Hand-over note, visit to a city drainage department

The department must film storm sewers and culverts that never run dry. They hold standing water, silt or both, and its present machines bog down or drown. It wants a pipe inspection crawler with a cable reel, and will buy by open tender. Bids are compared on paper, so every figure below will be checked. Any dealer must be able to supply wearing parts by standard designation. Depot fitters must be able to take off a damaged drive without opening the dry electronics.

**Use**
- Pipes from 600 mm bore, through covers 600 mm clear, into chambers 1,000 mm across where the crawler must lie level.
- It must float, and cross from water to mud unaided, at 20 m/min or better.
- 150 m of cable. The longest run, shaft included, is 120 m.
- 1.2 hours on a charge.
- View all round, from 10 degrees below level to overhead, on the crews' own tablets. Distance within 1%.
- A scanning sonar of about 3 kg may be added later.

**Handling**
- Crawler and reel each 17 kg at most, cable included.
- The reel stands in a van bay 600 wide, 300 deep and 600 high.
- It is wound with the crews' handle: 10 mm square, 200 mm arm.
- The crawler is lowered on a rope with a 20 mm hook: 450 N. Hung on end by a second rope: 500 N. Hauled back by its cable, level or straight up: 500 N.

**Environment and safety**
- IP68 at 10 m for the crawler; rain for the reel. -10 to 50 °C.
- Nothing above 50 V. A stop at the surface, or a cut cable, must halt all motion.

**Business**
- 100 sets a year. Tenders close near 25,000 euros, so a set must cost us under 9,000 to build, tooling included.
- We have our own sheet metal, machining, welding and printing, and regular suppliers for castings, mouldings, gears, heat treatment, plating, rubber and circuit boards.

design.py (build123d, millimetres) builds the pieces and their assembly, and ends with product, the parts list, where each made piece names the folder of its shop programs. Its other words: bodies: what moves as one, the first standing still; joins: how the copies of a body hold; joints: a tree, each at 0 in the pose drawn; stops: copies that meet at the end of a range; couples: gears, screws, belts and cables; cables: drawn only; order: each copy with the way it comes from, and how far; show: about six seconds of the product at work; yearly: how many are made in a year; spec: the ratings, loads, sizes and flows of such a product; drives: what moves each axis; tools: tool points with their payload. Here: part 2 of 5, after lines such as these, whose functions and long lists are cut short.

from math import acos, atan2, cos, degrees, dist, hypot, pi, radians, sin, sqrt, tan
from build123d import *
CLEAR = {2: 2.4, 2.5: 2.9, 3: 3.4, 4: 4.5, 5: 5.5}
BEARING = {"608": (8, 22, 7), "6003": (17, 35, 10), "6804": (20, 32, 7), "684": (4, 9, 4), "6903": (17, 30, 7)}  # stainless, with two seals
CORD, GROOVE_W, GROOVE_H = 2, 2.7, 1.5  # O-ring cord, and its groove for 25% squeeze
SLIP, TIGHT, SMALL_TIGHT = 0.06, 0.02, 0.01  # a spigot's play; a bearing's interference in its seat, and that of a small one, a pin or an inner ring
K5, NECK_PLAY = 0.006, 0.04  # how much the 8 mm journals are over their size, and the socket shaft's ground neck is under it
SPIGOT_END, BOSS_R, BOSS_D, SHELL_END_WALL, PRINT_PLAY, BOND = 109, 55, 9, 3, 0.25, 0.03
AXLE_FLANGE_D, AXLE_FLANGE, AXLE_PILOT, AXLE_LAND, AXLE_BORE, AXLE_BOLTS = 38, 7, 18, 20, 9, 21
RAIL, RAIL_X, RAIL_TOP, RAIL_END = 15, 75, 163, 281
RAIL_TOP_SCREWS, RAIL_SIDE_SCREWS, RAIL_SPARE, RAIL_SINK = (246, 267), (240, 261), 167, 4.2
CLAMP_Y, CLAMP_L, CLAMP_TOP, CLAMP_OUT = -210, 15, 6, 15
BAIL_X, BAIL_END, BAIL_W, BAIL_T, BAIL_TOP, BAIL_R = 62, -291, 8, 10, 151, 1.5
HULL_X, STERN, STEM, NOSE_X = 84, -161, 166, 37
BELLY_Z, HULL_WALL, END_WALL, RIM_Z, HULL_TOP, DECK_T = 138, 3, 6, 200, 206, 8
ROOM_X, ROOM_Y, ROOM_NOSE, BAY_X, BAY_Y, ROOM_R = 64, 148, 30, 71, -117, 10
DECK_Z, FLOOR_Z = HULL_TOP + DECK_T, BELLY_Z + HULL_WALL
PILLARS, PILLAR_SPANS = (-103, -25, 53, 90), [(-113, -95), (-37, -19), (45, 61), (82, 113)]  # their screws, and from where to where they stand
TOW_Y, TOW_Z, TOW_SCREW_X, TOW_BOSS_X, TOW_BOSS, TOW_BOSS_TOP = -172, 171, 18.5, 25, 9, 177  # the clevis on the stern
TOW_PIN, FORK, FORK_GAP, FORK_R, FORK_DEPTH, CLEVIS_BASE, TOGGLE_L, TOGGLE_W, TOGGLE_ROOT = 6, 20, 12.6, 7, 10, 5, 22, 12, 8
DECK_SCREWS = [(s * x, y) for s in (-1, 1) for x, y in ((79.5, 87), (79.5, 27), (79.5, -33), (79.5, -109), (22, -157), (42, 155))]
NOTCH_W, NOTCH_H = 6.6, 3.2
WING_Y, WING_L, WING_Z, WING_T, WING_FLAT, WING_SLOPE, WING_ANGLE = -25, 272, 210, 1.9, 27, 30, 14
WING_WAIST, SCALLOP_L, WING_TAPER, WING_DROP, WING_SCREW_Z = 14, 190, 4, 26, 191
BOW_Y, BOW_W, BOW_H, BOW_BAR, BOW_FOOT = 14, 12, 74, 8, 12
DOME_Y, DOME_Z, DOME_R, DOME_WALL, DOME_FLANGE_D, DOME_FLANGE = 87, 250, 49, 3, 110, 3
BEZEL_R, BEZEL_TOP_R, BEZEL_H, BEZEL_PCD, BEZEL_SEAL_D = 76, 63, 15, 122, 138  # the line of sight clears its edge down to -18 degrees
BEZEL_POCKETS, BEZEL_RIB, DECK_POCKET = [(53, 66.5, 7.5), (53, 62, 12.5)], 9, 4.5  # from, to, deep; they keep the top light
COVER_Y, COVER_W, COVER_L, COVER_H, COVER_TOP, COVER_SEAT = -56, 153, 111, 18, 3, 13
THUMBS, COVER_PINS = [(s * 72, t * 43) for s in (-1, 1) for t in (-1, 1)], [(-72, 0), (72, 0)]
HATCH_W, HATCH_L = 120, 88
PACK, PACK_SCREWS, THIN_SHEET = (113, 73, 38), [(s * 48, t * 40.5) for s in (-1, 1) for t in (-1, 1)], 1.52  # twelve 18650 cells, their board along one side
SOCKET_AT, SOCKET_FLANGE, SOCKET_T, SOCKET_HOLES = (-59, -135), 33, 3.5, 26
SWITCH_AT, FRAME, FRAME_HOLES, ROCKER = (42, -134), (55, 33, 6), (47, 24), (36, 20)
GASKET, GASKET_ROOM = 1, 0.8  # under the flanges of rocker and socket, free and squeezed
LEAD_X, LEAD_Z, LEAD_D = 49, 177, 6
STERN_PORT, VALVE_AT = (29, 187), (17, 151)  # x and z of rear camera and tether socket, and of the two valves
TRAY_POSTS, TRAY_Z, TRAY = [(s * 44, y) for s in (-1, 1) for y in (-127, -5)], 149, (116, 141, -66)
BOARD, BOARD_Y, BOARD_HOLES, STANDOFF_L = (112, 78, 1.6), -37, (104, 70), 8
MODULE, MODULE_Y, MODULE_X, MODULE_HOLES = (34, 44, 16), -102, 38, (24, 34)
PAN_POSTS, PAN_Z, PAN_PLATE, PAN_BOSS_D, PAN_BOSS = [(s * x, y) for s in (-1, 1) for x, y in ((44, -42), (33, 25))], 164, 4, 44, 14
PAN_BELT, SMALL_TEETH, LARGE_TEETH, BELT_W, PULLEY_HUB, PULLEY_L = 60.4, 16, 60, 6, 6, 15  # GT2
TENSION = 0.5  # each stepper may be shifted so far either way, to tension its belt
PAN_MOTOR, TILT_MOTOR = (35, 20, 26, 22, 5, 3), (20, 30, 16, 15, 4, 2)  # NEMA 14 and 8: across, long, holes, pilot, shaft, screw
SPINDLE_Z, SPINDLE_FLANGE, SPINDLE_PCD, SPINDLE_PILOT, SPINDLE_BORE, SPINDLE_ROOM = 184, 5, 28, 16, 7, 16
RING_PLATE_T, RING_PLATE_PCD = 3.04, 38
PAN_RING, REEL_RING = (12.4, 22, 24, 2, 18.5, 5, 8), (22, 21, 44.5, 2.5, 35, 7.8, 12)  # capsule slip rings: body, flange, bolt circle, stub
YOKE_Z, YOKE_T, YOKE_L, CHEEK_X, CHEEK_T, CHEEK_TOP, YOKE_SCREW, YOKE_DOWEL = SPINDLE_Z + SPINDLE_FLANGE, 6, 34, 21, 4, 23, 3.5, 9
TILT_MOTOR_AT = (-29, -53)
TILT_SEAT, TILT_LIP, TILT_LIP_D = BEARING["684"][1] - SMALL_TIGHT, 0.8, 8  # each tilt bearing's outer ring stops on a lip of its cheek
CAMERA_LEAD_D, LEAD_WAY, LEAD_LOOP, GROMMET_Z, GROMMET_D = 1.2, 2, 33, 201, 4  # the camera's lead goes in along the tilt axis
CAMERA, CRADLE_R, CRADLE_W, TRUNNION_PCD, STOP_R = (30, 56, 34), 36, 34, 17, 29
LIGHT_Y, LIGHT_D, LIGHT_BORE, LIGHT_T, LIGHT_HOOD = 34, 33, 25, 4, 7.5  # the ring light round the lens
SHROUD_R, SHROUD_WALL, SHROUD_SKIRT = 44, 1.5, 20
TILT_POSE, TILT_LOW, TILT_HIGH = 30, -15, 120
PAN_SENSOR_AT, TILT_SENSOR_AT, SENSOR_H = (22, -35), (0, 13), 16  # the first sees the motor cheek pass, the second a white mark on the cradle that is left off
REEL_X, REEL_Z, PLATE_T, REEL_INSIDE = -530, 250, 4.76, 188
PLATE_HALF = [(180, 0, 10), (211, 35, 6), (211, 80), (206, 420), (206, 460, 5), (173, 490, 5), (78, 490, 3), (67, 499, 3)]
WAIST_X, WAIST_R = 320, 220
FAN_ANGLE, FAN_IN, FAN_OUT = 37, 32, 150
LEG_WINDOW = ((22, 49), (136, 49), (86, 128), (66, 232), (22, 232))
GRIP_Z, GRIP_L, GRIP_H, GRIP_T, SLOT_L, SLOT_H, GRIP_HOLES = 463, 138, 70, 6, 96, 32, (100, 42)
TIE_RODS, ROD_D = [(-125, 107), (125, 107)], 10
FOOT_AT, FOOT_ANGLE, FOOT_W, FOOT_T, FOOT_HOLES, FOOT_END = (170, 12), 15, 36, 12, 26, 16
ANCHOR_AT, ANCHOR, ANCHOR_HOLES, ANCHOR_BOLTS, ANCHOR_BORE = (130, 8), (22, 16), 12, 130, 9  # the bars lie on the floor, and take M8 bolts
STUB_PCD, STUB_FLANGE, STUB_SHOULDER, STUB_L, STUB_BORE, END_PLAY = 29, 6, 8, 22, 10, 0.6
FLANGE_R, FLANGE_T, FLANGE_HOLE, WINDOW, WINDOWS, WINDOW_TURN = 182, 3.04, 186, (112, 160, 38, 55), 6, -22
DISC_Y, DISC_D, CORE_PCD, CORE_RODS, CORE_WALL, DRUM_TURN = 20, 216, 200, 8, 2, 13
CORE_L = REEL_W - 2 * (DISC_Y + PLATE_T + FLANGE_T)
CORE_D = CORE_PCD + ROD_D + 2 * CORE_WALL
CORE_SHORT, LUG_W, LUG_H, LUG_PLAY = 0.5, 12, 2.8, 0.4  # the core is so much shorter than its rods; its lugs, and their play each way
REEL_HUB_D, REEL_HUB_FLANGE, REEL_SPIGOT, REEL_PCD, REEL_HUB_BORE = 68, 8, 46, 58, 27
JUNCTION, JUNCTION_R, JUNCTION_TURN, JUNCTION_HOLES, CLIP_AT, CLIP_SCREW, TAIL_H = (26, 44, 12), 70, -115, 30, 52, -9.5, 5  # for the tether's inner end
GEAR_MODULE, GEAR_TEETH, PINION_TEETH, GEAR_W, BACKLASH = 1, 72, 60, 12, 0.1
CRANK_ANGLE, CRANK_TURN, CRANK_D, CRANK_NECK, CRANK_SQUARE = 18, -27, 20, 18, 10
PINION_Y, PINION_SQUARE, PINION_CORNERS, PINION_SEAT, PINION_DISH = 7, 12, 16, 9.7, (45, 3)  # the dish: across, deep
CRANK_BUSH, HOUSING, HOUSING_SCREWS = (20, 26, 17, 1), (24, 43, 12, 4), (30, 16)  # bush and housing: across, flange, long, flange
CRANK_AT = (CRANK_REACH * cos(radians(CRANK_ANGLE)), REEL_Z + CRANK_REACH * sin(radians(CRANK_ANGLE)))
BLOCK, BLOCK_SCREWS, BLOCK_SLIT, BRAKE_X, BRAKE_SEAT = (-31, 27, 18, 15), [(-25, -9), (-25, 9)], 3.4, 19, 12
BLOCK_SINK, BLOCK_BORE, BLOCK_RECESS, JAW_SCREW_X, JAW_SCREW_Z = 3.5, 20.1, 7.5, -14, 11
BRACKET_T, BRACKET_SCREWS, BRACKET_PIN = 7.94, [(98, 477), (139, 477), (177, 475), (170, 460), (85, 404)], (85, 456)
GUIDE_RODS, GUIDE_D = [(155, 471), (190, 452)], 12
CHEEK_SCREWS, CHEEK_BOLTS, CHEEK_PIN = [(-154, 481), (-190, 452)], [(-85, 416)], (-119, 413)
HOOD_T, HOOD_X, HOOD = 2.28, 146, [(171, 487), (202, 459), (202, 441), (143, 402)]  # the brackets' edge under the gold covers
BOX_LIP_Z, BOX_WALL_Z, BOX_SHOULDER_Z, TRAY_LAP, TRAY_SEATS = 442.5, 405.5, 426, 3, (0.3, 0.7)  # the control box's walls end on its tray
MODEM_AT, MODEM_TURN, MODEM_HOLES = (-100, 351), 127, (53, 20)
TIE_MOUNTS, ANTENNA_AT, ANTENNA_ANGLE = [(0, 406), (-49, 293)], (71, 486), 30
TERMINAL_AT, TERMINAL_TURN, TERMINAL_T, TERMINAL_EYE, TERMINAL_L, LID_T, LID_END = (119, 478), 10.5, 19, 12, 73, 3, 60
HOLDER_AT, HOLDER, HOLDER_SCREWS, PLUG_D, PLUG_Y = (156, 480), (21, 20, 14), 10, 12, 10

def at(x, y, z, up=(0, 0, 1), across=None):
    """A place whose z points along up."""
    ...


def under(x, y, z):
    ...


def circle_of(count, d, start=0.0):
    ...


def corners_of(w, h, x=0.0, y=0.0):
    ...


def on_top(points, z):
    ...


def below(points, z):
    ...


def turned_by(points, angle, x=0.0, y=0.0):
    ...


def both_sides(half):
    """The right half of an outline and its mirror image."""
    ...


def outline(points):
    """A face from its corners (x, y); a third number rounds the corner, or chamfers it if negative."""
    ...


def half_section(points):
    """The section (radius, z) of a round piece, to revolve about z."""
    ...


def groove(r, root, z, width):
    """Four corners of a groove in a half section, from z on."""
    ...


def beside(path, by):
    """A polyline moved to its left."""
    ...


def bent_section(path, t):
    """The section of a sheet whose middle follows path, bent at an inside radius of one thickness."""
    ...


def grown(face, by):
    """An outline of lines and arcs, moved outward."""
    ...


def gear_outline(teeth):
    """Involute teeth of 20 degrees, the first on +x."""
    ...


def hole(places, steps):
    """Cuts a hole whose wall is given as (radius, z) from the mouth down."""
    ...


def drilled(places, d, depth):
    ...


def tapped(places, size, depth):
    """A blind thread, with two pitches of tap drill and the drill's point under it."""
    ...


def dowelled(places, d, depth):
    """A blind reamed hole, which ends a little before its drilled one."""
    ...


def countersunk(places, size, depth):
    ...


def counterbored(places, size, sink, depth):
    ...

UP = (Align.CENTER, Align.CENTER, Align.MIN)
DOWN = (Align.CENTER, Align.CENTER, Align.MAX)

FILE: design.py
def make_rail():
    """Solid bar, with no hole where it leaves the hull's pillars: it bends at 135 N m there. The spare threads take a sonar."""
    r = RAIL / 2
    tops, sides = ([s * y for s in (-1, 1) for y in ys] for ys in (RAIL_TOP_SCREWS, RAIL_SIDE_SCREWS))
    with BuildPart() as rail:
        Box(RAIL, 2 * RAIL_END - 1, RAIL)
        counterbored([at(0, y, r) for y in tops], 4, RAIL_SINK, RAIL)
        drilled([at(r, y, 0, (1, 0, 0)) for y in sides], CLEAR[3], RAIL)
        drilled([at(0, y, r) for y in (CLAMP_Y, RAIL_SPARE, -CLAMP_Y)], 4, RAIL)
        drilled([at(0, y, r) for y in PILLARS], CLEAR[5], RAIL)
    return rail.part


def make_bail_clamp():
    """Straddles the rail; x points outboard, z = 0 lies on the rail."""
    r, inner, low = RAIL / 2 + 0.05, BAIL_X - RAIL_X - BAIL_W / 2 - 1, BAIL_TOP - RAIL_TOP
    with BuildPart() as clamp:
        with BuildSketch(Plane.XZ):
            add(outline([(inner, low), (-r, low), (-r, 0), (r, 0), (r, -8), (CLAMP_OUT, -8), (CLAMP_OUT, CLAMP_TOP, 6), (inner, CLAMP_TOP, 6)]))
            with Locations((1.15 - r, -1.15), (r - 1.15, -1.15)):  # reliefs for the rail's edges
                Circle(1.7, mode=Mode.SUBTRACT)
        extrude(amount=CLAMP_L / 2, both=True)
        countersunk([at(0, 0, CLAMP_TOP)], 4, CLAMP_TOP)
        tapped([under(BAIL_X - RAIL_X, 0, low)], 4, 9)
    return clamp.part


def make_bail():
    """The stern handle. The tether passes above it, and meets its rounded edge only when it hangs slack."""
    out, inner, front = BAIL_X + BAIL_W / 2, BAIL_X - BAIL_W / 2, CLAMP_Y + CLAMP_L / 2 - BAIL_END
    with BuildPart() as bail:
        with BuildSketch():
            add(outline(both_sides([(out, 0, 18), (out, front, 2), (inner, front, 2), (inner, BAIL_W + 1, 12)])))
        extrude(amount=-BAIL_T)
        fillet(bail.edges().group_by(Axis.Z)[-1], BAIL_R)
        drilled(on_top([(s * BAIL_X, CLAMP_Y - BAIL_END) for s in (-1, 1)], 0), CLEAR[4], BAIL_T)
    return bail.part


# ---- Hull and deck


def deck_plan():
    return outline(both_sides([(HULL_X, STERN, 12), (HULL_X, STEM + NOSE_X - HULL_X, 10), (NOSE_X, STEM, 3)]))


def room_plan(bay, boss=False):
    """The dry room; at the stern it widens into a bay for socket and switch, and gives way to the boss for the clevis's screws and the valves."""
    stern = [(BAY_X, -ROOM_Y, ROOM_R), (BAY_X, BAY_Y, ROOM_R), (ROOM_X, BAY_Y + BAY_X - ROOM_X, ROOM_R)] if bay else [(ROOM_X, -ROOM_Y, ROOM_R)]
    bump = [(TOW_BOSS_X, TOW_BOSS - ROOM_Y, 4), (TOW_BOSS_X + TOW_BOSS, -ROOM_Y, ROOM_R)] if boss else []
    return outline(both_sides([*bump, *stern, (ROOM_X, ROOM_Y + ROOM_NOSE - ROOM_X, ROOM_R), (ROOM_NOSE, ROOM_Y, ROOM_R)]))


def deck_seal_path():
    return grown(room_plan(True), 3.6)


def hatch_plan():
    return outline([(x, y + COVER_Y, 8) for x, y in both_sides([(HATCH_W / 2, -HATCH_L / 2), (HATCH_W / 2, HATCH_L / 2)])])


def hatch_seal_path():
    return grown(hatch_plan(), 4)


def seal_groove(path, z):
    """Cuts an O-ring's groove into a face that looks up."""
    with BuildSketch(Plane.XY.offset(z)) as band:
        add(grown(path, GROOVE_W / 2))
        add(grown(path, -GROOVE_W / 2), mode=Mode.SUBTRACT)
    extrude(band.sketch, -GROOVE_H, mode=Mode.SUBTRACT)


WALL_X, WALL_Y = ROOM_X + HULL_WALL, ROOM_Y + END_WALL
WALL_NOSE = ROOM_NOSE + END_WALL * (sqrt(2) - 1)
CHEEK_MIDDLE = ((WALL_NOSE + WALL_X) / 2, WALL_Y - (WALL_X - WALL_NOSE) / 2)
# Ports in the hull's walls
LEAD_PORTS = [at(s * LEAD_X, -WALL_Y, LEAD_Z, (0, -1, 0)) for s in (-1, 1)]
LAMP_PORTS = [at(s * 14, WALL_Y, LEAD_Z, (0, 1, 0)) for s in (-1, 1)] + [at(s * CHEEK_MIDDLE[0], CHEEK_MIDDLE[1], LEAD_Z + 5, (s, 1, 0)) for s in (-1, 1)]
TETHER_PORT, CAMERA_PORT = (at(s * STERN_PORT[0], -WALL_Y, STERN_PORT[1], (0, -1, 0)) for s in (-1, 1))
VALVE_PORT, RELIEF_PORT = (at(s * VALVE_AT[0], -ROOM_Y - HULL_WALL, VALVE_AT[1], (0, -1, 0)) for s in (-1, 1))
TOW_PORTS = [at(s * TOW_SCREW_X, -WALL_Y, TOW_Z, (0, -1, 0)) for s in (-1, 1)]
WING_PORTS = [at(s * HULL_X, y, WING_SCREW_Z, (s, 0, 0)) for s in (-1, 1) for y in PILLARS[:3]]


def make_hull():
    """A tub milled from the billet: a rim for the deck, pillars that stand on the rails, and a belly between them."""
    end, nose = ROOM_Y + HULL_WALL, ROOM_NOSE + HULL_WALL * (sqrt(2) - 1)
    belly = [(WALL_X, -end, ROOM_R + HULL_WALL), (WALL_X, end + nose - WALL_X, ROOM_R + HULL_WALL), (nose, end, ROOM_R + HULL_WALL)]
    first, last = PILLAR_SPANS[0]
    flank = [(BAY_X + HULL_WALL, -WALL_Y, 12), (BAY_X + HULL_WALL, first, 7.5), (HULL_X, first, 2), (HULL_X, last, 2)]
    for (_, before), (first, last) in zip(PILLAR_SPANS, PILLAR_SPANS[1:]):
        flank += [(WALL_X, before, ROOM_R), (WALL_X, first, ROOM_R), (HULL_X, first, 2), (HULL_X, last, 2)]
    flank += [(WALL_Y + WALL_NOSE - flank[-1][1], flank[-1][1], ROOM_R)]
    with BuildPart() as hull:
        extrude(Pos(0, 0, RIM_Z) * deck_plan(), HULL_TOP - RIM_Z)
        extrude(Pos(0, 0, RAIL_TOP) * outline(both_sides([*flank, (WALL_NOSE, WALL_Y, 8)])), RIM_Z - RAIL_TOP)
        extrude(Pos(0, 0, BELLY_Z) * outline(both_sides(belly)), RAIL_TOP - BELLY_Z)
        extrude(Pos(0, 0, HULL_TOP) * room_plan(True), TOW_BOSS_TOP - HULL_TOP, mode=Mode.SUBTRACT)
        extrude(Pos(0, 0, HULL_TOP) * room_plan(True, boss=True), RAIL_TOP + HULL_WALL - HULL_TOP, mode=Mode.SUBTRACT)
        extrude(Pos(0, 0, HULL_TOP) * room_plan(False, boss=True), FLOOR_Z - HULL_TOP, mode=Mode.SUBTRACT)
        for posts, top in ((TRAY_POSTS, TRAY_Z), ([(x, DOME_Y + y) for x, y in PAN_POSTS], PAN_Z)):
            with Locations(*on_top(posts, FLOOR_Z)):
                Cylinder(5, top - FLOOR_Z, align=UP)
            tapped(on_top(posts, top), 3, 7.5)
        seal_groove(deck_seal_path(), HULL_TOP)
        tapped(on_top(DECK_SCREWS, HULL_TOP), 3, 6.5)
        tapped([under(s * RAIL_X, y, RAIL_TOP) for s in (-1, 1) for y in PILLARS], 5, 12)
        tapped(WING_PORTS, 4, 9.5)
        tapped(TOW_PORTS, 5, 10.5)
        drilled([*LEAD_PORTS, *LAMP_PORTS, TETHER_PORT], 12, END_WALL + 0.5)
        drilled([CAMERA_PORT], 16, END_WALL + 0.5)
        for port, d in ((VALVE_PORT, 8), (RELIEF_PORT, 12)):
            drilled([port], d, HULL_WALL + TOW_BOSS + 0.5)
    return hull.part


CLEVIS_L = -WALL_Y - TOW_Y


def make_tow_clevis():
    """Holds the toggle on a level pin, 20 mm above the bail, so that the tether can lead straight up a manhole. Drawn from the pin"""
    with BuildPart() as clevis:
        with BuildSketch(Plane.XZ.offset(-CLEVIS_L)):
            SlotCenterToCenter(2 * TOW_SCREW_X, 2 * FORK_R)
        extrude(amount=CLEVIS_BASE)
        with BuildSketch(Plane.YZ):
            Circle(FORK_R)
            Rectangle(CLEVIS_L, 2 * FORK_R, align=(Align.MIN, Align.CENTER))
        extrude(amount=FORK / 2, both=True)
        Box(FORK_GAP, 2 * FORK_DEPTH, FORK, mode=Mode.SUBTRACT)
        drilled([at(FORK / 2, 0, 0, (1, 0, 0))], TOW_PIN + 0.1, FORK)
        drilled([at(s * TOW_SCREW_X, CLEVIS_L - CLEVIS_BASE, 0, (0, -1, 0)) for s in (-1, 1)], CLEAR[5], CLEVIS_BASE)
    return clevis.part


def make_tow_toggle():
    """Its fork takes the eye of the tether's terminal, lid down, on a pin across the first, and lets it swing to both sides. Drawn as it is pulled aft"""
    end = -TOGGLE_L - TOGGLE_W / 2
    with BuildSketch() as plan:
        with Locations((0, -TOGGLE_L)):
            Circle(TOGGLE_W / 2)
            Rectangle(TOGGLE_W, 2 * TOGGLE_L, align=(Align.CENTER, Align.MIN))
    half = [(-TOGGLE_ROOT, FORK_GAP / 2, 3.3), (end - 1, FORK_GAP / 2), (end - 1, FORK / 2), (-TOGGLE_ROOT, FORK / 2, 5), (FORK_R, FORK_R - 1, FORK_R - 1)]
    with BuildPart() as toggle:
        extrude(Plane.YZ * outline([*half, *((y, -z, *r) for y, z, *r in reversed(half))]), TOGGLE_W, both=True)
        extrude(plan.sketch, FORK, both=True, mode=Mode.INTERSECT)
        drilled([at(TOGGLE_W / 2, 0, 0, (1, 0, 0))], TOW_PIN + 0.1, TOGGLE_W)
        drilled([at(0, -TOGGLE_L, FORK / 2)], TOW_PIN + 0.1, FORK)
    return toggle.part


BEZEL_SCREWS = [(x, DOME_Y + y) for x, y in circle_of(8, BEZEL_PCD, 22.5)]
BOW_SCREWS = [(s * (HULL_X - BOW_FOOT / 2), BOW_Y) for s in (-1, 1)]


def make_deck():
    """z = 0 is its top."""
    with BuildPart() as deck:
        extrude(deck_plan(), -DECK_T)
        extrude(hatch_plan(), -DECK_T, mode=Mode.SUBTRACT)
        with BuildSketch():
            with Locations((0, DOME_Y)):
                Circle(DOME_R)
            with Locations(SOCKET_AT):
                Circle(9.25)
            with Locations(SWITCH_AT):
                RectangleRounded(31, 19, 3.3)
        extrude(amount=-DECK_T, mode=Mode.SUBTRACT)
        with BuildSketch():  # the screws' heads lie in notches that open to the edge
            for x, y in DECK_SCREWS:
                out = 0 if abs(x) > ROOM_X else 90 if y < 0 else 45
                with Locations(Pos(x, y) * Rot(0, 0, -out if y < 0 and out else (out if x > 0 else 180 - out)) * Pos(5, 0)):
                    SlotCenterToCenter(10, NOTCH_W)
        extrude(amount=-NOTCH_H, mode=Mode.SUBTRACT)
        with BuildSketch(Plane.XY.offset(-DECK_T)) as pockets:
            add(outline(both_sides([(ROOM_X, COVER_Y + HATCH_L / 2 + 7), (ROOM_X, DOME_Y - 10)])))
            with Locations((0, DOME_Y)):
                Circle(BEZEL_PCD / 2 + 5, mode=Mode.SUBTRACT)
            add(outline([(-40, 2 - ROOM_Y), (13, 2 - ROOM_Y), (13, COVER_Y - HATCH_L / 2 - 7), (-40, COVER_Y - HATCH_L / 2 - 7)]))
            fillet(pockets.vertices(), 3.3)
        extrude(amount=DECK_POCKET, mode=Mode.SUBTRACT)
        seal_groove(hatch_seal_path(), 0)
        seal_groove(Face(Wire.make_circle(BEZEL_SEAL_D / 2, Plane((0, DOME_Y, 0)))), 0)
        drilled(on_top(DECK_SCREWS, -NOTCH_H), CLEAR[3], DECK_T)
        drilled(on_top([(x, COVER_Y + y) for x, y in THUMBS], 0), 4, DECK_T)
        drilled(on_top([(x, COVER_Y + y) for x, y in COVER_PINS], 0), CLEAR[3], DECK_T)
        tapped(on_top(corners_of(SOCKET_HOLES, SOCKET_HOLES, *SOCKET_AT) + corners_of(*FRAME_HOLES, *SWITCH_AT), 0), 3, 5.3)
        countersunk(below(BEZEL_SCREWS, -DECK_T), 3, DECK_T)
        countersunk(below(BOW_SCREWS, -DECK_T), 4, DECK_T)
    return deck.part


def make_bezel():
    """Shuts the dome's flange in on the deck and seals on its skirt."""
    bore = DOME_R + 0.2
    with BuildPart() as bezel:
        revolve(half_section([
            (BEZEL_R, 0), (BEZEL_R, 2), (BEZEL_TOP_R, BEZEL_H, 1), (bore + 1.5, BEZEL_H), (bore + 1.5, BEZEL_H - 1.5), (bore, BEZEL_H - 1.5),
            *groove(bore, DOME_R + GROOVE_H, 11, -GROOVE_W), (bore, DOME_FLANGE + 0.1, -0.8), (DOME_FLANGE_D / 2 + 0.4, DOME_FLANGE + 0.1), (DOME_FLANGE_D / 2 + 0.4, 0)]), Axis.Z)
        for inner, outer, depth in BEZEL_POCKETS:
            with BuildSketch() as pockets:
                Circle(outer)
                Circle(inner, mode=Mode.SUBTRACT)
                with PolarLocations(0, 4, 22.5, 180):
                    Rectangle(2 * BEZEL_R, BEZEL_RIB, mode=Mode.SUBTRACT)
                fillet(pockets.vertices(), 3.3)
            extrude(amount=depth, mode=Mode.SUBTRACT)
        tapped(below(circle_of(8, BEZEL_PCD, 22.5), 0), 3, 7.5)
    return bezel.part


WING_PATH = [(WING_T / 2, -WING_DROP), (WING_T / 2, -WING_T / 2), (WING_FLAT, -WING_T / 2),
             (WING_FLAT + WING_SLOPE * cos(radians(WING_ANGLE)), -WING_T / 2 - WING_SLOPE * sin(radians(WING_ANGLE)))]
WING_TIP = WING_FLAT + WING_SLOPE  # this and the outline are measured on the flat sheet
SCALLOP_DEPTH = WING_TIP - WING_WAIST
SCALLOP_R = ((SCALLOP_L / 2) ** 2 + SCALLOP_DEPTH**2) / (2 * SCALLOP_DEPTH)
WING_EDGE = [(WING_TIP - WING_TAPER, -WING_L / 2), (WING_TIP - 0.5, -SCALLOP_L / 2), (WING_TIP - 0.5, SCALLOP_L / 2), (WING_TIP - WING_TAPER, WING_L / 2),
             (2 * WING_TIP, WING_L), (2 * WING_TIP, -WING_L)]  # what is cut off its outer edge


def make_wing():
    """x = 0 lies on the hull, z = 0 is its top."""
    with BuildPart() as wing:
        extrude(bent_section(WING_PATH, WING_T), WING_L / 2, both=True)
        with BuildSketch(mode=Mode.PRIVATE) as trim:
            with Locations((WING_WAIST + SCALLOP_R, 0)):
                Circle(SCALLOP_R)
            add(outline(WING_EDGE))
        cutter = extrude(trim.sketch, 2 * WING_T, both=True, mode=Mode.PRIVATE)
        for lean, keep in ((0, Keep.BOTTOM), (WING_ANGLE, Keep.TOP)):  # cut square to each leg
            leg = cutter.rotate(Axis((WING_FLAT, 0, -WING_T / 2), (0, 1, 0)), lean)
            add(split(leg, Plane.YZ.offset(WING_FLAT), keep, mode=Mode.PRIVATE), mode=Mode.SUBTRACT)
        drilled([at(WING_T, y - WING_Y, WING_SCREW_Z - WING_Z, (1, 0, 0)) for y in PILLARS[:3]], 4.8, WING_T)
    return wing.part


def make_lifting_bow():
    """Takes the lowering hook. Drawn flat: y is its height."""
    arch = outline([(HULL_X, -BOW_H), (HULL_X, BOW_H - 18, 40), (0, BOW_H + 3, 120), (-HULL_X, BOW_H - 18, 40), (-HULL_X, -BOW_H)])
    inner, foot = HULL_X - BOW_BAR, HULL_X - BOW_FOOT
    with BuildPart() as bow:
        with BuildSketch():
            add(arch)
            add(grown(arch, -BOW_BAR), mode=Mode.SUBTRACT)
            add([outline([(s * foot, 0), (s * HULL_X, 0), (s * HULL_X, 22), (s * inner, 22), (s * foot, 13)]) for s in (-1, 1)])
            Rectangle(2 * HULL_X, 2 * BOW_H, align=(Align.CENTER, Align.MIN), mode=Mode.INTERSECT)
        extrude(amount=BOW_W / 2, both=True)
        tapped([at(x, 0, 0, (0, -1, 0)) for x, _ in BOW_SCREWS], 4, 10)
    return bow.part


def make_battery_cover():
    """Shuts the hatch and carries the battery, which comes out with it."""
    with BuildPart() as cover:
        with BuildSketch():
            RectangleRounded(COVER_W, COVER_L, 6)
        extrude(amount=COVER_H)
        with BuildSketch(Plane.XY.offset(COVER_SEAT)):
            with Locations(*((x + (5 if x > 0 else -5), y) for x, y in THUMBS)):
                SlotCenterToCenter(10, 14)
        extrude(amount=COVER_H, mode=Mode.SUBTRACT)
        with BuildSketch():
            RectangleRounded(HATCH_W + 2, PACK[1] + 2, 6.5)
            RectangleRounded(2 * PACK_SCREWS[-1][0] - 10, HATCH_L + 2, 6.5)
        extrude(amount=COVER_H - COVER_TOP, mode=Mode.SUBTRACT)
        drilled(on_top(THUMBS, COVER_SEAT), CLEAR[4], COVER_SEAT)
        drilled(on_top(COVER_PINS, COVER_H), 3 - SMALL_TIGHT, COVER_H)
        tapped(below(PACK_SCREWS, 0), 3, 9.5)
    return cover.part


def make_battery_plate():
    """Stands on four spacers and holds the pack against its foam pad"""
    with BuildPart() as plate:
        with BuildSketch():
            RectangleRounded(2 * PACK_SCREWS[-1][0] + 10, HATCH_L - 1, 5)
            with Locations((-23, 0), (23, 0)):
                RectangleRounded(38, 62, 6, mode=Mode.SUBTRACT)
        extrude(amount=THIN_SHEET)
        drilled(on_top(PACK_SCREWS, THIN_SHEET), CLEAR[3], THIN_SHEET)
    return plate.part


def make_switch_frame():
    """Presses the rocker's flange on its gasket."""
    with BuildPart() as frame:
        with BuildSketch():
            RectangleRounded(*FRAME[:2], 3)
            RectangleRounded(ROCKER[0] + 1, ROCKER[1] + 1, 2.5, mode=Mode.SUBTRACT)
        extrude(amount=FRAME[2])
        with BuildSketch():
            RectangleRounded(ROCKER[0] + 4.6, ROCKER[1] + 4.6, 2.5)
        extrude(amount=2 + GASKET_ROOM, mode=Mode.SUBTRACT)
        counterbored(on_top(corners_of(*FRAME_HOLES), FRAME[2]), 3, 2.5, FRAME[2])
    return frame.part


MODULE_XS = (-MODULE_X, 0, MODULE_X)
MODULE_SCREWS = [p for x in MODULE_XS for p in corners_of(*MODULE_HOLES, x, MODULE_Y)[::3]]
BOARD_SCREWS = corners_of(*BOARD_HOLES, 0, BOARD_Y)


def make_board_tray():
    """Carries board, drivers and modem, and leads their heat to the hull"""
    with BuildPart() as tray:
        with BuildSketch():
            with Locations((0, TRAY[2])):
                RectangleRounded(*TRAY[:2], 3)
            with Locations((0, BOARD_Y)):
                RectangleRounded(70, 44, 6, mode=Mode.SUBTRACT)
        extrude(amount=THIN_SHEET)
        drilled(on_top(TRAY_POSTS + MODULE_SCREWS, THIN_SHEET), CLEAR[3], THIN_SHEET)
        drilled(on_top(BOARD_SCREWS, THIN_SHEET), 4.2, THIN_SHEET)
    return tray.part


def make_main_board():
    """Fuse, charging input, drive and precharge relays, converters, controller, stepper drivers, lamp switch and pressure sensor"""
    with BuildPart() as board:
        with BuildSketch():
            Rectangle(*BOARD[:2])
        extrude(amount=BOARD[2])
        drilled(on_top(corners_of(*BOARD_HOLES), BOARD[2]), 3.2, BOARD[2])
    return board.part


# ---- Pan and tilt stage

PAN_MOTOR_SCREWS = corners_of(PAN_MOTOR[2], PAN_MOTOR[2], 0, -PAN_BELT)
SPINDLE_L = SPINDLE_Z - PAN_Z + PAN_BOSS - 1


def make_pan_base():
    """Stands on four posts of the hull; two 6804 bearings in its boss"""
    seat, width = (BEARING["6804"][1] - TIGHT) / 2, BEARING["6804"][2]
    with BuildPart() as base:
        with BuildSketch():
            add(outline(both_sides([(20, -PAN_BELT - 20, 4), (20, -56, 7), (50, -48, 5), (50, -36, 5), (39, -20, 7), (39, 31, 6)])))
        extrude(amount=PAN_PLATE)
        Cylinder(PAN_BOSS_D / 2, PAN_BOSS, align=DOWN)
        hole([at(0, 0, PAN_PLATE)], [(seat, 0), (seat, -2 * width), (14.3, -2 * width), (14.3, -PAN_PLATE - PAN_BOSS)])
        drilled([at(0, -PAN_BELT, PAN_PLATE)], PAN_MOTOR[3] + 2 * TENSION, PAN_PLATE)
        drilled(on_top(PAN_MOTOR_SCREWS, PAN_PLATE), PAN_MOTOR[5] + 2 * TENSION, PAN_PLATE)
        drilled(on_top(PAN_POSTS, PAN_PLATE), CLEAR[3], PAN_PLATE)
        drilled([at(*PAN_SENSOR_AT, PAN_PLATE)], 2, PAN_PLATE)
        tapped(below(circle_of(3, RING_PLATE_PCD, 90), -PAN_BOSS), 2, 6)
    return base.part


def make_slip_ring_plate():
    """Carries the pan slip ring under the bearings"""
    with BuildPart() as plate:
        Cylinder(PAN_BOSS_D / 2 + 1, RING_PLATE_T, align=UP)
        drilled([at(0, 0, RING_PLATE_T)], PAN_RING[0] + 0.4, RING_PLATE_T)
        drilled(on_top(circle_of(3, RING_PLATE_PCD, 90), RING_PLATE_T), CLEAR[2], RING_PLATE_T)
        drilled(on_top(circle_of(3, PAN_RING[4], 90), RING_PLATE_T), 2, RING_PLATE_T)
    return plate.part


def make_pan_spindle():
    """Hollow for the slip ring; z = 0 is the underside of its flange"""
    r, clip = BEARING["6804"][0] / 2 - 0.01, PAN_Z + PAN_PLATE - 2 * BEARING["6804"][2] - SPINDLE_Z
    pilot = (SPINDLE_PILOT - SLIP) / 2
    with BuildPart() as spindle:
        revolve(half_section([(SPINDLE_BORE / 2, SPINDLE_FLANGE + 2), (pilot, SPINDLE_FLANGE + 2, -0.4), (pilot, SPINDLE_FLANGE), (17.5, SPINDLE_FLANGE, -0.3), (17.5, 0, -0.3), (r, 0),
                              *groove(r, r - 0.5, clip, -1.3), (r, -SPINDLE_L, -0.5), (7, -SPINDLE_L), (7, -SPINDLE_ROOM), (SPINDLE_BORE / 2, -SPINDLE_ROOM)]), Axis.Z)
        drilled(on_top(circle_of(4, SPINDLE_PCD, 45), SPINDLE_FLANGE), 3, SPINDLE_FLANGE)
    return spindle.part


YOKE_DOWELS = [at(s * CHEEK_X, t * YOKE_DOWEL, YOKE_T / 2, (s, 0, 0)) for s in (-1, 1) for t in (-1, 1)]


def make_yoke_base():
    """Two dowels place each cheek, so that the tilt bearings lie in line"""
    with BuildPart() as base:
        Box(2 * CHEEK_X, YOKE_L, YOKE_T, align=UP)
        drilled([at(0, 0, YOKE_T)], SPINDLE_PILOT, YOKE_T)
        countersunk(on_top(circle_of(4, SPINDLE_PCD, 45), YOKE_T), 3, YOKE_T)
        drilled([at(*TILT_SENSOR_AT, YOKE_T)], 2, YOKE_T)
        tapped([at(s * CHEEK_X, t * YOKE_SCREW, YOKE_T / 2, (s, 0, 0)) for s in (-1, 1) for t in (-1, 1)], 2.5, 7)
        dowelled(YOKE_DOWELS, 2 - SMALL_TIGHT, 4.5)
    return base.part


CHEEK_FOOT = YOKE_Z - DOME_Z
TILT_MOTOR_SCREWS = corners_of(TILT_MOTOR[2], TILT_MOTOR[2], *TILT_MOTOR_AT)


def yoke_cheek(motor):
    """Drawn flat, from the tilt axis: x forward, y up, z to the right; a 684 bearing goes in from the camera's side."""
    (x, y), half = TILT_MOTOR_AT, TILT_MOTOR[0] / 2 + 1.5
    tail = [(-9, y + 22, 7), (x + 4, y + half, 7), (x - half, y + half, 2), (x - half, y - half, 2), (x + half, y - half, 2), (x + half + 5, CHEEK_FOOT, 4)]
    with BuildPart() as cheek:
        with BuildSketch():
            add(outline([(12, CHEEK_FOOT, 1), (9, CHEEK_TOP, 4), (-9, CHEEK_TOP, 4), *(tail if motor else [(-12, CHEEK_FOOT, 1)])]))
        extrude(amount=CHEEK_T / 2, both=True)
        drilled([at(0, 0, CHEEK_T / 2)], TILT_LIP_D, CHEEK_T)
        drilled([under(0, 0, -CHEEK_T / 2) if motor else at(0, 0, CHEEK_T / 2)], TILT_SEAT, CHEEK_T - TILT_LIP)
        drilled(on_top([(t * YOKE_SCREW, CHEEK_FOOT + YOKE_T / 2) for t in (-1, 1)], CHEEK_T / 2), CLEAR[2.5], CHEEK_T)
        drilled(on_top([(t * YOKE_DOWEL, CHEEK_FOOT + YOKE_T / 2) for t in (-1, 1)], CHEEK_T / 2), 2.03, CHEEK_T)
        tapped([at(0, CHEEK_TOP, 0, (0, 1, 0))], 2, 5)
        if motor:
            drilled([at(x, y, CHEEK_T / 2)], TILT_MOTOR[3] + 2 * TENSION, CHEEK_T)
            drilled(on_top(TILT_MOTOR_SCREWS, CHEEK_T / 2), TILT_MOTOR[5] + 2 * TENSION, CHEEK_T)
        else:
            drilled([at(0, -STOP_R, CHEEK_T / 2)], 3 - SMALL_TIGHT, CHEEK_T)
            drilled([at(0, GROMMET_Z - DOME_Z, CHEEK_T / 2)], GROMMET_D, CHEEK_T)
    return cheek.part


def make_motor_cheek():
    return yoke_cheek(True)


def make_stop_cheek():
    """Carries the tilt's stop pin, and the grommet that grips the camera's lead"""
    return yoke_cheek(False)


def trunnion(beyond, bore=0):
    """Screwed through the cradle into the camera. beyond: how far it stands out of the cheek."""
    shoulder, r = CHEEK_X - CRADLE_W / 2, BEARING["684"][0] / 2 - 0.005
    neck, end = shoulder - TILT_LIP - 0.3, shoulder + CHEEK_T + beyond
    inside = [(bore / 2, end, -0.3), (bore / 2, 0, -1.2)] if bore else [(0, end), (0, 0)]
    with BuildPart() as part:
        revolve(half_section([(12, 0), (12, 2), (2.7, 2), (2.7, neck), (r, neck), (r, end, -0.3), *inside]), Axis.Z)
        countersunk(on_top(circle_of(3, TRUNNION_PCD, 90), 2), 2, 2)
    return part.part


def make_trunnion():
    """Carries the tilt pulley"""
    return trunnion(PULLEY_L + 0.5)


def make_lead_trunnion():
    """Hollow for the camera's lead, which so keeps its length at every tilt and is only twisted. The lead is fed through before it gets its plug"""
    return trunnion(0.5, LEAD_WAY)


def make_camera_cradle():
    """A black drum round the zoom block, open at the back; x is the tilt axis, y the line of sight."""
    w, length, h = CAMERA
    with BuildPart() as cradle:
        with BuildSketch(Plane.YZ):
            Circle(CRADLE_R)
            with Locations((LIGHT_Y, 0)):
                Rectangle(CRADLE_R, CRADLE_R, align=(Align.MIN, Align.CENTER), mode=Mode.SUBTRACT)
        extrude(amount=CRADLE_W / 2, both=True)
        with Locations(at(0, LIGHT_Y, 0, (0, 1, 0))):  # the ring light's seat
            Cylinder(LIGHT_D / 2, LIGHT_Y - length / 2, align=DOWN)
        with Locations((0, length / 2 + 0.3, 0)):
            Box(w + 0.2, 2 * CRADLE_R, h + 0.6, align=(Align.CENTER, Align.MAX, Align.CENTER), mode=Mode.SUBTRACT)
        drilled([at(0, LIGHT_Y, 0, (0, 1, 0))], LIGHT_BORE + 2 + PRINT_PLAY, LIGHT_Y)
        with BuildSketch(Plane.YZ.offset(-CRADLE_W / 2)):  # lugs that meet the stop pin just past each end of the range
            with Locations(*(turned_by([(0, -STOP_R)], -a)[0] for a in (TILT_LOW - 10, TILT_HIGH + 10))):
                Circle(2.5)
        extrude(amount=-3)
        with BuildSketch(Plane.YZ.offset(-w / 2)):  # a slot leads the camera's lead from the hollow trunnion to its back
            with Locations((-LEAD_LOOP / 2 + 1, 0)):
                SlotOverall(LEAD_LOOP + 2, LEAD_WAY + 1)
        extrude(amount=-3, mode=Mode.SUBTRACT)
        drilled([at(s * CRADLE_W / 2, y, z, (s, 0, 0)) for s in (-1, 1) for y, z in circle_of(3, TRUNNION_PCD, 90)], CLEAR[2], 3)
    return cradle.part


def make_camera_shroud():
    """A black ball with a slot for lens and ring light; it turns with the pan stage."""
    x = CHEEK_X + CHEEK_T / 2
    with BuildPart() as shroud:
        for r, mode in ((SHROUD_R, Mode.ADD), (SHROUD_R - SHROUD_WALL, Mode.SUBTRACT)):
            revolve(half_section([(0, -SHROUD_SKIRT), (r, -SHROUD_SKIRT), (r, r, r), (0, r)]), Axis.Z, mode=mode)
        with BuildSketch(Plane.YZ):
            add(outline([(0, 0), (0, -SHROUD_SKIRT), (60, -SHROUD_SKIRT), (60, 60), (-60, 60), (-60, 34)]))
        extrude(amount=CRADLE_W / 2 + 1, both=True, mode=Mode.SUBTRACT)
        for s in (-1, 1):  # lugs that stand on the cheeks
            top = lambda u: sqrt((SHROUD_R - 0.5) ** 2 - u**2 - 16)
            extrude(Plane.XZ * outline([(s * (x - 3.4), CHEEK_TOP), (s * (x + 3.2), CHEEK_TOP), (s * (x + 3.2), top(x + 3.2)), (s * (x - 3.4), top(x - 3.4))]), 4, both=True)
        counterbored([at(s * x, 0, SHROUD_R) for s in (-1, 1)], 2, SHROUD_R - CHEEK_TOP - 2, SHROUD_R - CHEEK_TOP)
    return shroud.part


# ---- Reel. Flat pieces are drawn as seen from the crank side: x right, y up, z toward the viewer.

GRIP_SCREWS = corners_of(*GRIP_HOLES, 0, GRIP_Z)
STUB_SCREWS = [(x, REEL_Z + y) for x, y in circle_of(4, STUB_PCD)]
FOOT_SCREWS = [(s * x, y) for s in (-1, 1) for x, y in turned_by([(-FOOT_HOLES / 2, 0), (FOOT_HOLES / 2, 0)], FOOT_ANGLE, *FOOT_AT)]
MODEM_SCREWS = turned_by(corners_of(*MODEM_HOLES), MODEM_TURN, *MODEM_AT)
ANCHOR_SCREWS = [(s * ANCHOR_AT[0] + t * ANCHOR_HOLES / 2, ANCHOR_AT[1]) for s in (-1, 1) for t in (-1, 1)]
FRAME_M4, FRAME_M5 = FOOT_SCREWS + ANCHOR_SCREWS + TIE_RODS, BRACKET_SCREWS + CHEEK_BOLTS

BLOCK_HOLES = turned_by(BLOCK_SCREWS, 0, *CRANK_AT)
HOLDER_HOLES = [(HOLDER_AT[0], HOLDER_AT[1] + s * HOLDER_SCREWS / 2) for s in (-1, 1)]


def side_plate(near):
    """z = 0 is the face toward the viewer."""
    a, b, c, d, e = LEG_WINDOW
    with BuildSketch() as fan:
        with Locations((0, REEL_Z)):
            Circle(FAN_OUT)
            Circle(FAN_IN, mode=Mode.SUBTRACT)
        add(outline([(0, REEL_Z), *((s * 200 * tan(radians(FAN_ANGLE)), REEL_Z + 200) for s in (1, -1))]), mode=Mode.INTERSECT)
        fillet(fan.vertices().sort_by(Axis.Y)[-2:], 16)
        fillet(fan.vertices().sort_by(Axis.Y)[:2], 3)
    with BuildSketch() as leg:
        with BuildLine():
            Polyline(d, e, a, b)
            ThreePointArc(b, c, d)
        make_face()
        fillet(leg.vertices(), 4)
        mirror(about=Plane.YZ)
    outer = (lambda points: on_top(points, 0)) if near else (lambda points: below(points, -PLATE_T))
    with BuildPart() as plate:
        with BuildSketch() as plan:
            add(outline(both_sides(PLATE_HALF)))
            with Locations((-WAIST_X, REEL_Z), (WAIST_X, REEL_Z)):
                Circle(WAIST_R, mode=Mode.SUBTRACT)
            fillet([v for v in plan.vertices() if abs(hypot(abs(v.X) - WAIST_X, v.Y - REEL_Z) - WAIST_R) < 0.01 and abs(v.X) > 200], 5)
            add([fan.sketch, leg.sketch], mode=Mode.SUBTRACT)
            with Locations((0, GRIP_Z)):
                SlotOverall(SLOT_L, SLOT_H, mode=Mode.SUBTRACT)
        extrude(amount=-PLATE_T)
        countersunk(outer(STUB_SCREWS + FRAME_M4 + CHEEK_SCREWS), 4, PLATE_T)
        countersunk(outer(FRAME_M5), 5, PLATE_T)
        countersunk(outer([BRACKET_PIN, CHEEK_PIN]), 2, PLATE_T)
        drilled(outer(GRIP_SCREWS), CLEAR[4], PLATE_T)
        if near:
            countersunk(outer([ANTENNA_AT]), 5, PLATE_T)
            countersunk(outer(MODEM_SCREWS), 3, PLATE_T)
            countersunk(outer(TIE_MOUNTS), 2, PLATE_T)
            drilled(outer([CRANK_AT]), HOUSING[0], PLATE_T)
            countersunk(outer(corners_of(*HOUSING_SCREWS, *CRANK_AT)), 3, PLATE_T)  # under the brake block
            drilled(outer([*BLOCK_HOLES, TERMINAL_AT]), 4, PLATE_T)
            drilled(outer(HOLDER_HOLES), 3, PLATE_T)
    return plate.part


def make_near_plate():
    return side_plate(True)


def make_far_plate():
    return side_plate(False)


def handle_surround(front):
    with BuildPart() as grip:
        with BuildSketch():
            SlotOverall(GRIP_L, GRIP_H)
            SlotOverall(SLOT_L, SLOT_H, mode=Mode.SUBTRACT)
        extrude(amount=GRIP_T)
        fillet(grip.edges().group_by(Axis.Z)[-1], 3)
        if front:
            countersunk(on_top(corners_of(*GRIP_HOLES), GRIP_T), 4, GRIP_T)
        else:
            drilled(on_top(corners_of(*GRIP_HOLES), GRIP_T), 4, GRIP_T)
    return grip.part


def make_front_surround():
    return handle_surround(True)


def make_back_surround():
    """Tapped for the front one's screws."""
    return handle_surround(False)


def make_foot_beam():
    """An angle section with solid ends; y runs from plate to plate."""
    with BuildPart() as beam:
        Box(FOOT_W, REEL_INSIDE, FOOT_T)
        with BuildSketch(Plane.XY.offset(3 - FOOT_T / 2)):
            with Locations((-FOOT_W / 2 - 5, 0)):
                RectangleRounded(2 * FOOT_W, REEL_INSIDE - 2 * FOOT_END, 7)
        extrude(amount=FOOT_T, mode=Mode.SUBTRACT)
        tapped([at(s * FOOT_HOLES / 2, t * REEL_INSIDE / 2, 0, (0, t, 0)) for s in (-1, 1) for t in (-1, 1)], 4, 9)
    return beam.part


def make_anchor_bar():
    """Two bolts through each bar hold the reel to the van's floor: 500 N on the tether puts up to 670 N on one. y runs from plate to plate."""
    with BuildPart() as bar:
        Box(ANCHOR[0], REEL_INSIDE, ANCHOR[1])
        drilled(on_top([(0, s * ANCHOR_BOLTS / 2) for s in (-1, 1)], ANCHOR[1] / 2), ANCHOR_BORE, ANCHOR[1])
        tapped([at(s * ANCHOR_HOLES / 2, t * REEL_INSIDE / 2, 0, (0, t, 0)) for s in (-1, 1) for t in (-1, 1)], 4, 9)
    return bar.part


def spacer_rod(length):
    with BuildPart() as rod:
        Cylinder(ROD_D / 2, length, align=DOWN)
        tapped([at(0, 0, 0), under(0, 0, -length)], 4, 10)
    return rod.part


def make_tie_rod():
    return spacer_rod(REEL_INSIDE)


def make_core_rod():
    return spacer_rod(CORE_L)


def make_reel_core():
    """A tube round the eight rods, which alone space the flanges. Two lugs key it to the near flange"""
    with BuildPart() as core:
        with BuildSketch() as ring:
            Circle(CORE_D / 2)
            Circle(CORE_D / 2 - CORE_WALL, mode=Mode.SUBTRACT)
        extrude(amount=CORE_SHORT - CORE_L)
        with BuildSketch():
            add(ring.sketch)
            Rectangle(2 * CORE_D, LUG_W, mode=Mode.INTERSECT)
        extrude(amount=LUG_H)
    return core.part


def make_reel_flange():
    r0, r1, w0, w1 = WINDOW
    with BuildPart() as flange:
        with BuildSketch():
            Circle(FLANGE_R)
            Circle(FLANGE_HOLE / 2, mode=Mode.SUBTRACT)
            RectangleRounded(CORE_D + 2 * LUG_PLAY, LUG_W + 2 * LUG_PLAY, LUG_PLAY, rotation=WINDOW_TURN, mode=Mode.SUBTRACT)  # notches for the core's lugs, under the hub disc
            with PolarLocations(0, WINDOWS, WINDOW_TURN):
                add(outline([(r0, -w0 / 2, 4), (r1, -w1 / 2, 5), (r1, w1 / 2, 5), (r0, w0 / 2, 4)]), mode=Mode.SUBTRACT)
        extrude(amount=-FLANGE_T)
        drilled(on_top(circle_of(CORE_RODS, CORE_PCD), 0), CLEAR[4], FLANGE_T)
    return flange.part


JUNCTION_PLACE, JUNCTION_SCREWS = Rot(0, 0, JUNCTION_TURN) * Pos(JUNCTION_R, 0, 0), [(0, s * JUNCTION_HOLES / 2) for s in (-1, 1)]


def hub_disc(near):
    with BuildPart() as disc:
        Cylinder(DISC_D / 2, PLATE_T, align=DOWN)
        drilled([at(0, 0, 0)], REEL_SPIGOT + 0.3, PLATE_T)
        countersunk(on_top(circle_of(CORE_RODS, CORE_PCD), 0), 4, PLATE_T)
        drilled(on_top(circle_of(4, REEL_PCD), 0), CLEAR[4] if near else 4, PLATE_T)
        if not near:
            drilled([JUNCTION_PLACE], 6, PLATE_T)
            drilled([JUNCTION_PLACE * p for p in on_top(JUNCTION_SCREWS, 0)], CLEAR[3], PLATE_T)
            drilled([JUNCTION_PLACE * Pos(CLIP_SCREW, CLIP_AT, 0)], 4, PLATE_T)
    return disc.part


def make_hub_disc():
    return hub_disc(True)


def make_far_hub_disc():
    """Carries the junction box in which the tether meets the slip ring's lead, in reach through the far plate's window"""
    return hub_disc(False)


def make_reel_hub():
    """z = 0 bears on the inside of the disc; the spigot takes a 6003 bearing and centres the gear"""
    top, (_, outside, width) = PLATE_T + STUB_SHOULDER, BEARING["6003"]
    seat, spigot = DISC_Y - STUB_SHOULDER - width, (REEL_SPIGOT - SLIP) / 2
    with BuildPart() as hub:
        revolve(half_section([(REEL_HUB_BORE / 2, -REEL_HUB_FLANGE), (REEL_HUB_D / 2, -REEL_HUB_FLANGE, -0.5), (REEL_HUB_D / 2, 0), (spigot, 0), (spigot, top, -0.5),
                              ((outside - TIGHT) / 2, top, -0.5), ((outside - TIGHT) / 2, seat), (REEL_HUB_BORE / 2, seat)]), Axis.Z)
        drilled(on_top(circle_of(4, REEL_PCD), 0), CLEAR[4], REEL_HUB_FLANGE)
        tapped(below(circle_of(3, REEL_RING[4], 15), -REEL_HUB_FLANGE), 3, 6.5)
    return hub.part


def make_stub_axle():
    """z = 0 bears on the side plate; the slip ring's lead comes out through the flange"""
    r = BEARING["6003"][0] / 2 - 0.01
    with BuildPart() as stub:
        revolve(half_section([(STUB_BORE / 2, 0), (AXLE_FLANGE_D / 2, 0, -0.4), (AXLE_FLANGE_D / 2, -STUB_FLANGE, -0.4), (11, -STUB_FLANGE), (11, END_PLAY - STUB_SHOULDER),
                              (r, END_PLAY - STUB_SHOULDER), (r, -STUB_L, -0.6), (STUB_BORE / 2, -STUB_L, -0.3)]), Axis.Z)
        drilled(on_top(circle_of(4, STUB_PCD), 0), 4, STUB_FLANGE)
        with Locations(Rot(0, 0, 135) * Pos(AXLE_FLANGE_D / 2, 0, 0)):
            Box(AXLE_FLANGE_D, 4.2, 4, align=DOWN, mode=Mode.SUBTRACT)
    return stub.part


def make_drum_gear():
    """Quenched and tempered, as is the pinion: 500 N on the full coil bends a tooth with 480 MPa."""
    with BuildPart() as gear:
        extrude(gear_outline(GEAR_TEETH), GEAR_W, dir=(0, 0, 1))
        drilled([at(0, 0, GEAR_W)], REEL_SPIGOT, GEAR_W)
        drilled(on_top(circle_of(4, REEL_PCD), GEAR_W), 4, GEAR_W)
    return gear.part


def make_pinion():
    """Dished, so that its teeth reach back over the bearing; z = 0 is the face toward the side plate"""
    with BuildPart() as pinion:
        extrude(gear_outline(PINION_TEETH), GEAR_W, dir=(0, 0, -1))
        Box(PINION_SQUARE, PINION_SQUARE, GEAR_W, align=DOWN, mode=Mode.SUBTRACT)
        drilled([at(0, 0, 0)], *PINION_DISH)
        drilled([under(0, 0, -GEAR_W)], 24, GEAR_W - PINION_SEAT)
    return pinion.part


def make_crank_housing():
    """Holds the socket shaft's long bush, and is spigoted into the side plate. 500 N on the full coil puts 2400 N on it, and 42 MPa on the bush's edge. z = 0 bears on the plate's inside"""
    (d, across, length, flange), bore = HOUSING, CRANK_BUSH[0] / 2
    with BuildPart() as housing:
        revolve(half_section([(bore, -flange, -0.5), (across / 2, -flange, -0.4), (across / 2, 0), ((d - SLIP) / 2, 0), ((d - SLIP) / 2, length, -0.5), (bore, length)]), Axis.Z)
        drilled(on_top(corners_of(*HOUSING_SCREWS), 0), 3, flange)
    return housing.part


PINION_FLOOR = PINION_Y + PINION_DISH[1]


def make_socket_shaft():
    """Takes a crank with a 10 mm square, and drives the pinion by a 12 mm one; z = 0 is the side plate's face."""
    top, r, flat, clip, end = BLOCK[3] + 0.5, (CRANK_NECK - NECK_PLAY) / 2, (PINION_SQUARE - SLIP) / 2, -PINION_Y - PINION_SEAT, -PINION_Y - GEAR_W
    with BuildPart() as shaft:
        revolve(half_section([(0, top), (CRANK_D / 2 - 0.02, top, -0.5), (CRANK_D / 2 - 0.02, BLOCK_RECESS, -0.3), (r, BLOCK_RECESS), (r, -PINION_FLOOR, -0.4), (PINION_CORNERS / 2, -PINION_FLOOR),
                              (PINION_CORNERS / 2, clip + 0.2), (flat, clip + 0.2), *groove(flat, 5.75, clip, -1.1), (flat, end, -0.3), (0, end)]), Axis.Z)
        with BuildSketch(Plane.XY.offset(-PINION_FLOOR)):
            Circle(CRANK_NECK)
            Rectangle(2 * flat, 2 * flat, mode=Mode.SUBTRACT)
        extrude(amount=-GEAR_W, mode=Mode.SUBTRACT)
        hole([at(0, 0, top)], [(CRANK_SQUARE / 2, 0), (CRANK_SQUARE / 2, -10.5)])
        with Locations((0, 0, top)):
            Box(CRANK_SQUARE, CRANK_SQUARE, 9, align=DOWN, mode=Mode.SUBTRACT)
    return shaft.part


def make_brake_block():
    """Brakes the socket shaft's head, and carries none of the hauling load. The knurled screw draws its jaws in, for up to 5 N m; a small screw keeps them from spreading."""
    left, right, half, t = BLOCK
    with BuildPart() as block:
        with BuildSketch():
            add(outline([(left, -half, 5), (right, -half, 3), (right, BRAKE_SEAT, 1), (BRAKE_X - 9.5, BRAKE_SEAT, 3.3), (BRAKE_X - 9.5, half, 1), (left, half, 5)]))
            Circle(BLOCK_BORE / 2, mode=Mode.SUBTRACT)
            with Locations((right / 2 - 7, 0)):
                SlotOverall(right + 20, BLOCK_SLIT, mode=Mode.SUBTRACT)
        extrude(amount=t)
        drilled([under(0, 0, 0)], HOUSING[0] + 1, BLOCK_RECESS)  # room for the bearing's housing
        counterbored(on_top(BLOCK_SCREWS, t), 4, BLOCK_SINK, t)
        hole([at(BRAKE_X, BRAKE_SEAT, t / 2, (0, 1, 0))], [(CLEAR[4] / 2, 0), (CLEAR[4] / 2, -BRAKE_SEAT), (2, -BRAKE_SEAT), (2, -BRAKE_SEAT - half)])
        hole([at(JAW_SCREW_X, half, JAW_SCREW_Z, (0, 1, 0))], [(CLEAR[3] / 2, 0), (CLEAR[3] / 2, -half), (1.5, -half), (1.5, -2 * half)])
    return block.part


def on_edge(a, b, part, z):
    """A place on the edge from a to b that looks to its left."""
    return at(a[0] + (b[0] - a[0]) * part, a[1] + (b[1] - a[1]) * part, z, (a[1] - b[1], b[0] - a[0], 0), (0, 0, 1))


LEFT_HOOD = [(-x, y) for x, y in HOOD]
GUIDE_COVER_SEATS = [on_edge(HOOD[0], HOOD[1], part, -BRACKET_T / 2) for part in (0.55, 0.8)]
CONTROL_COVER_SEATS = [on_edge(LEFT_HOOD[1], LEFT_HOOD[0], part, -BRACKET_T / 2) for part in (0.45, 0.72)]
CONTROL_TRAY_SEATS = [on_edge(LEFT_HOOD[3], LEFT_HOOD[2], part, -BRACKET_T / 2) for part in TRAY_SEATS]
GUIDE_COVER_PATH = beside([(HOOD_X, HOOD[0][1]), *HOOD[:2]], HOOD_T / 2)
CONTROL_COVER_PATH = beside([(LEFT_HOOD[2][0], BOX_LIP_Z), *LEFT_HOOD[1::-1], (-HOOD_X - HOOD_T, HOOD[0][1]), (-HOOD_X - HOOD_T, BOX_WALL_Z)], HOOD_T / 2)
HOOD_L = REEL_INSIDE - 0.6
BOX_WALL_L = HOOD_L - 2 * BRACKET_T


def make_guide_bracket():
    """Carries the shuttle's rods and the cover."""
    with BuildPart() as bracket:
        with BuildSketch():
            add(outline([(92, HOOD[0][1], 4), (92, 466, 7), (80, 461, 3), (78, 397, 5), (94, 397, 5), (112, 428, 7), (180, 428, 5), (*HOOD[2], 3), (*HOOD[1], 3), (*HOOD[0], 3)]))
            with Locations((122, 456)):
                RectangleRounded(30, 26, 6.5, mode=Mode.SUBTRACT)
        extrude(amount=-BRACKET_T)
        drilled(on_top(BRACKET_SCREWS, 0), 5, BRACKET_T)
        drilled(on_top([BRACKET_PIN], 0), 2, BRACKET_T)
        drilled(on_top(GUIDE_RODS, 0), GUIDE_D, BRACKET_T)
        drilled(on_top([TERMINAL_AT], 0), CLEAR[4], BRACKET_T)  # room for the tip of the parked terminal's screw
        tapped(GUIDE_COVER_SEATS, 3, 5)
    return bracket.part


def make_control_cheek():
    """Closes each end of the control box"""
    wall = -HOOD_X - HOOD_T
    with BuildPart() as cheek:
        with BuildSketch():
            add(outline([(wall, HOOD[0][1], 3), *((*p, 3) for p in LEFT_HOOD), (-77, HOOD[3][1], 5), (-77, BOX_SHOULDER_Z - 2, 5), (wall, BOX_SHOULDER_Z - 2, 1.7)]))
        extrude(amount=-BRACKET_T)
        drilled(on_top(CHEEK_SCREWS, 0), 4, BRACKET_T)
        drilled(on_top(CHEEK_BOLTS, 0), 5, BRACKET_T)
        drilled(on_top([CHEEK_PIN], 0), 2, BRACKET_T)
        tapped(CONTROL_COVER_SEATS + CONTROL_TRAY_SEATS, 3, 5)
    return cheek.part


def cover_screws(seats):
    """Places of a cover's screws at both ends, in the cover's own axes: x right, y across the reel from its middle, z up."""
    return [at(p.position.X, s * (REEL_INSIDE - BRACKET_T) / 2, p.position.Y, (p.z_axis.direction.X, 0, p.z_axis.direction.Y), (0, 1, 0)) * Pos(0, 0, HOOD_T)
            for s in (-1, 1) for p in seats]
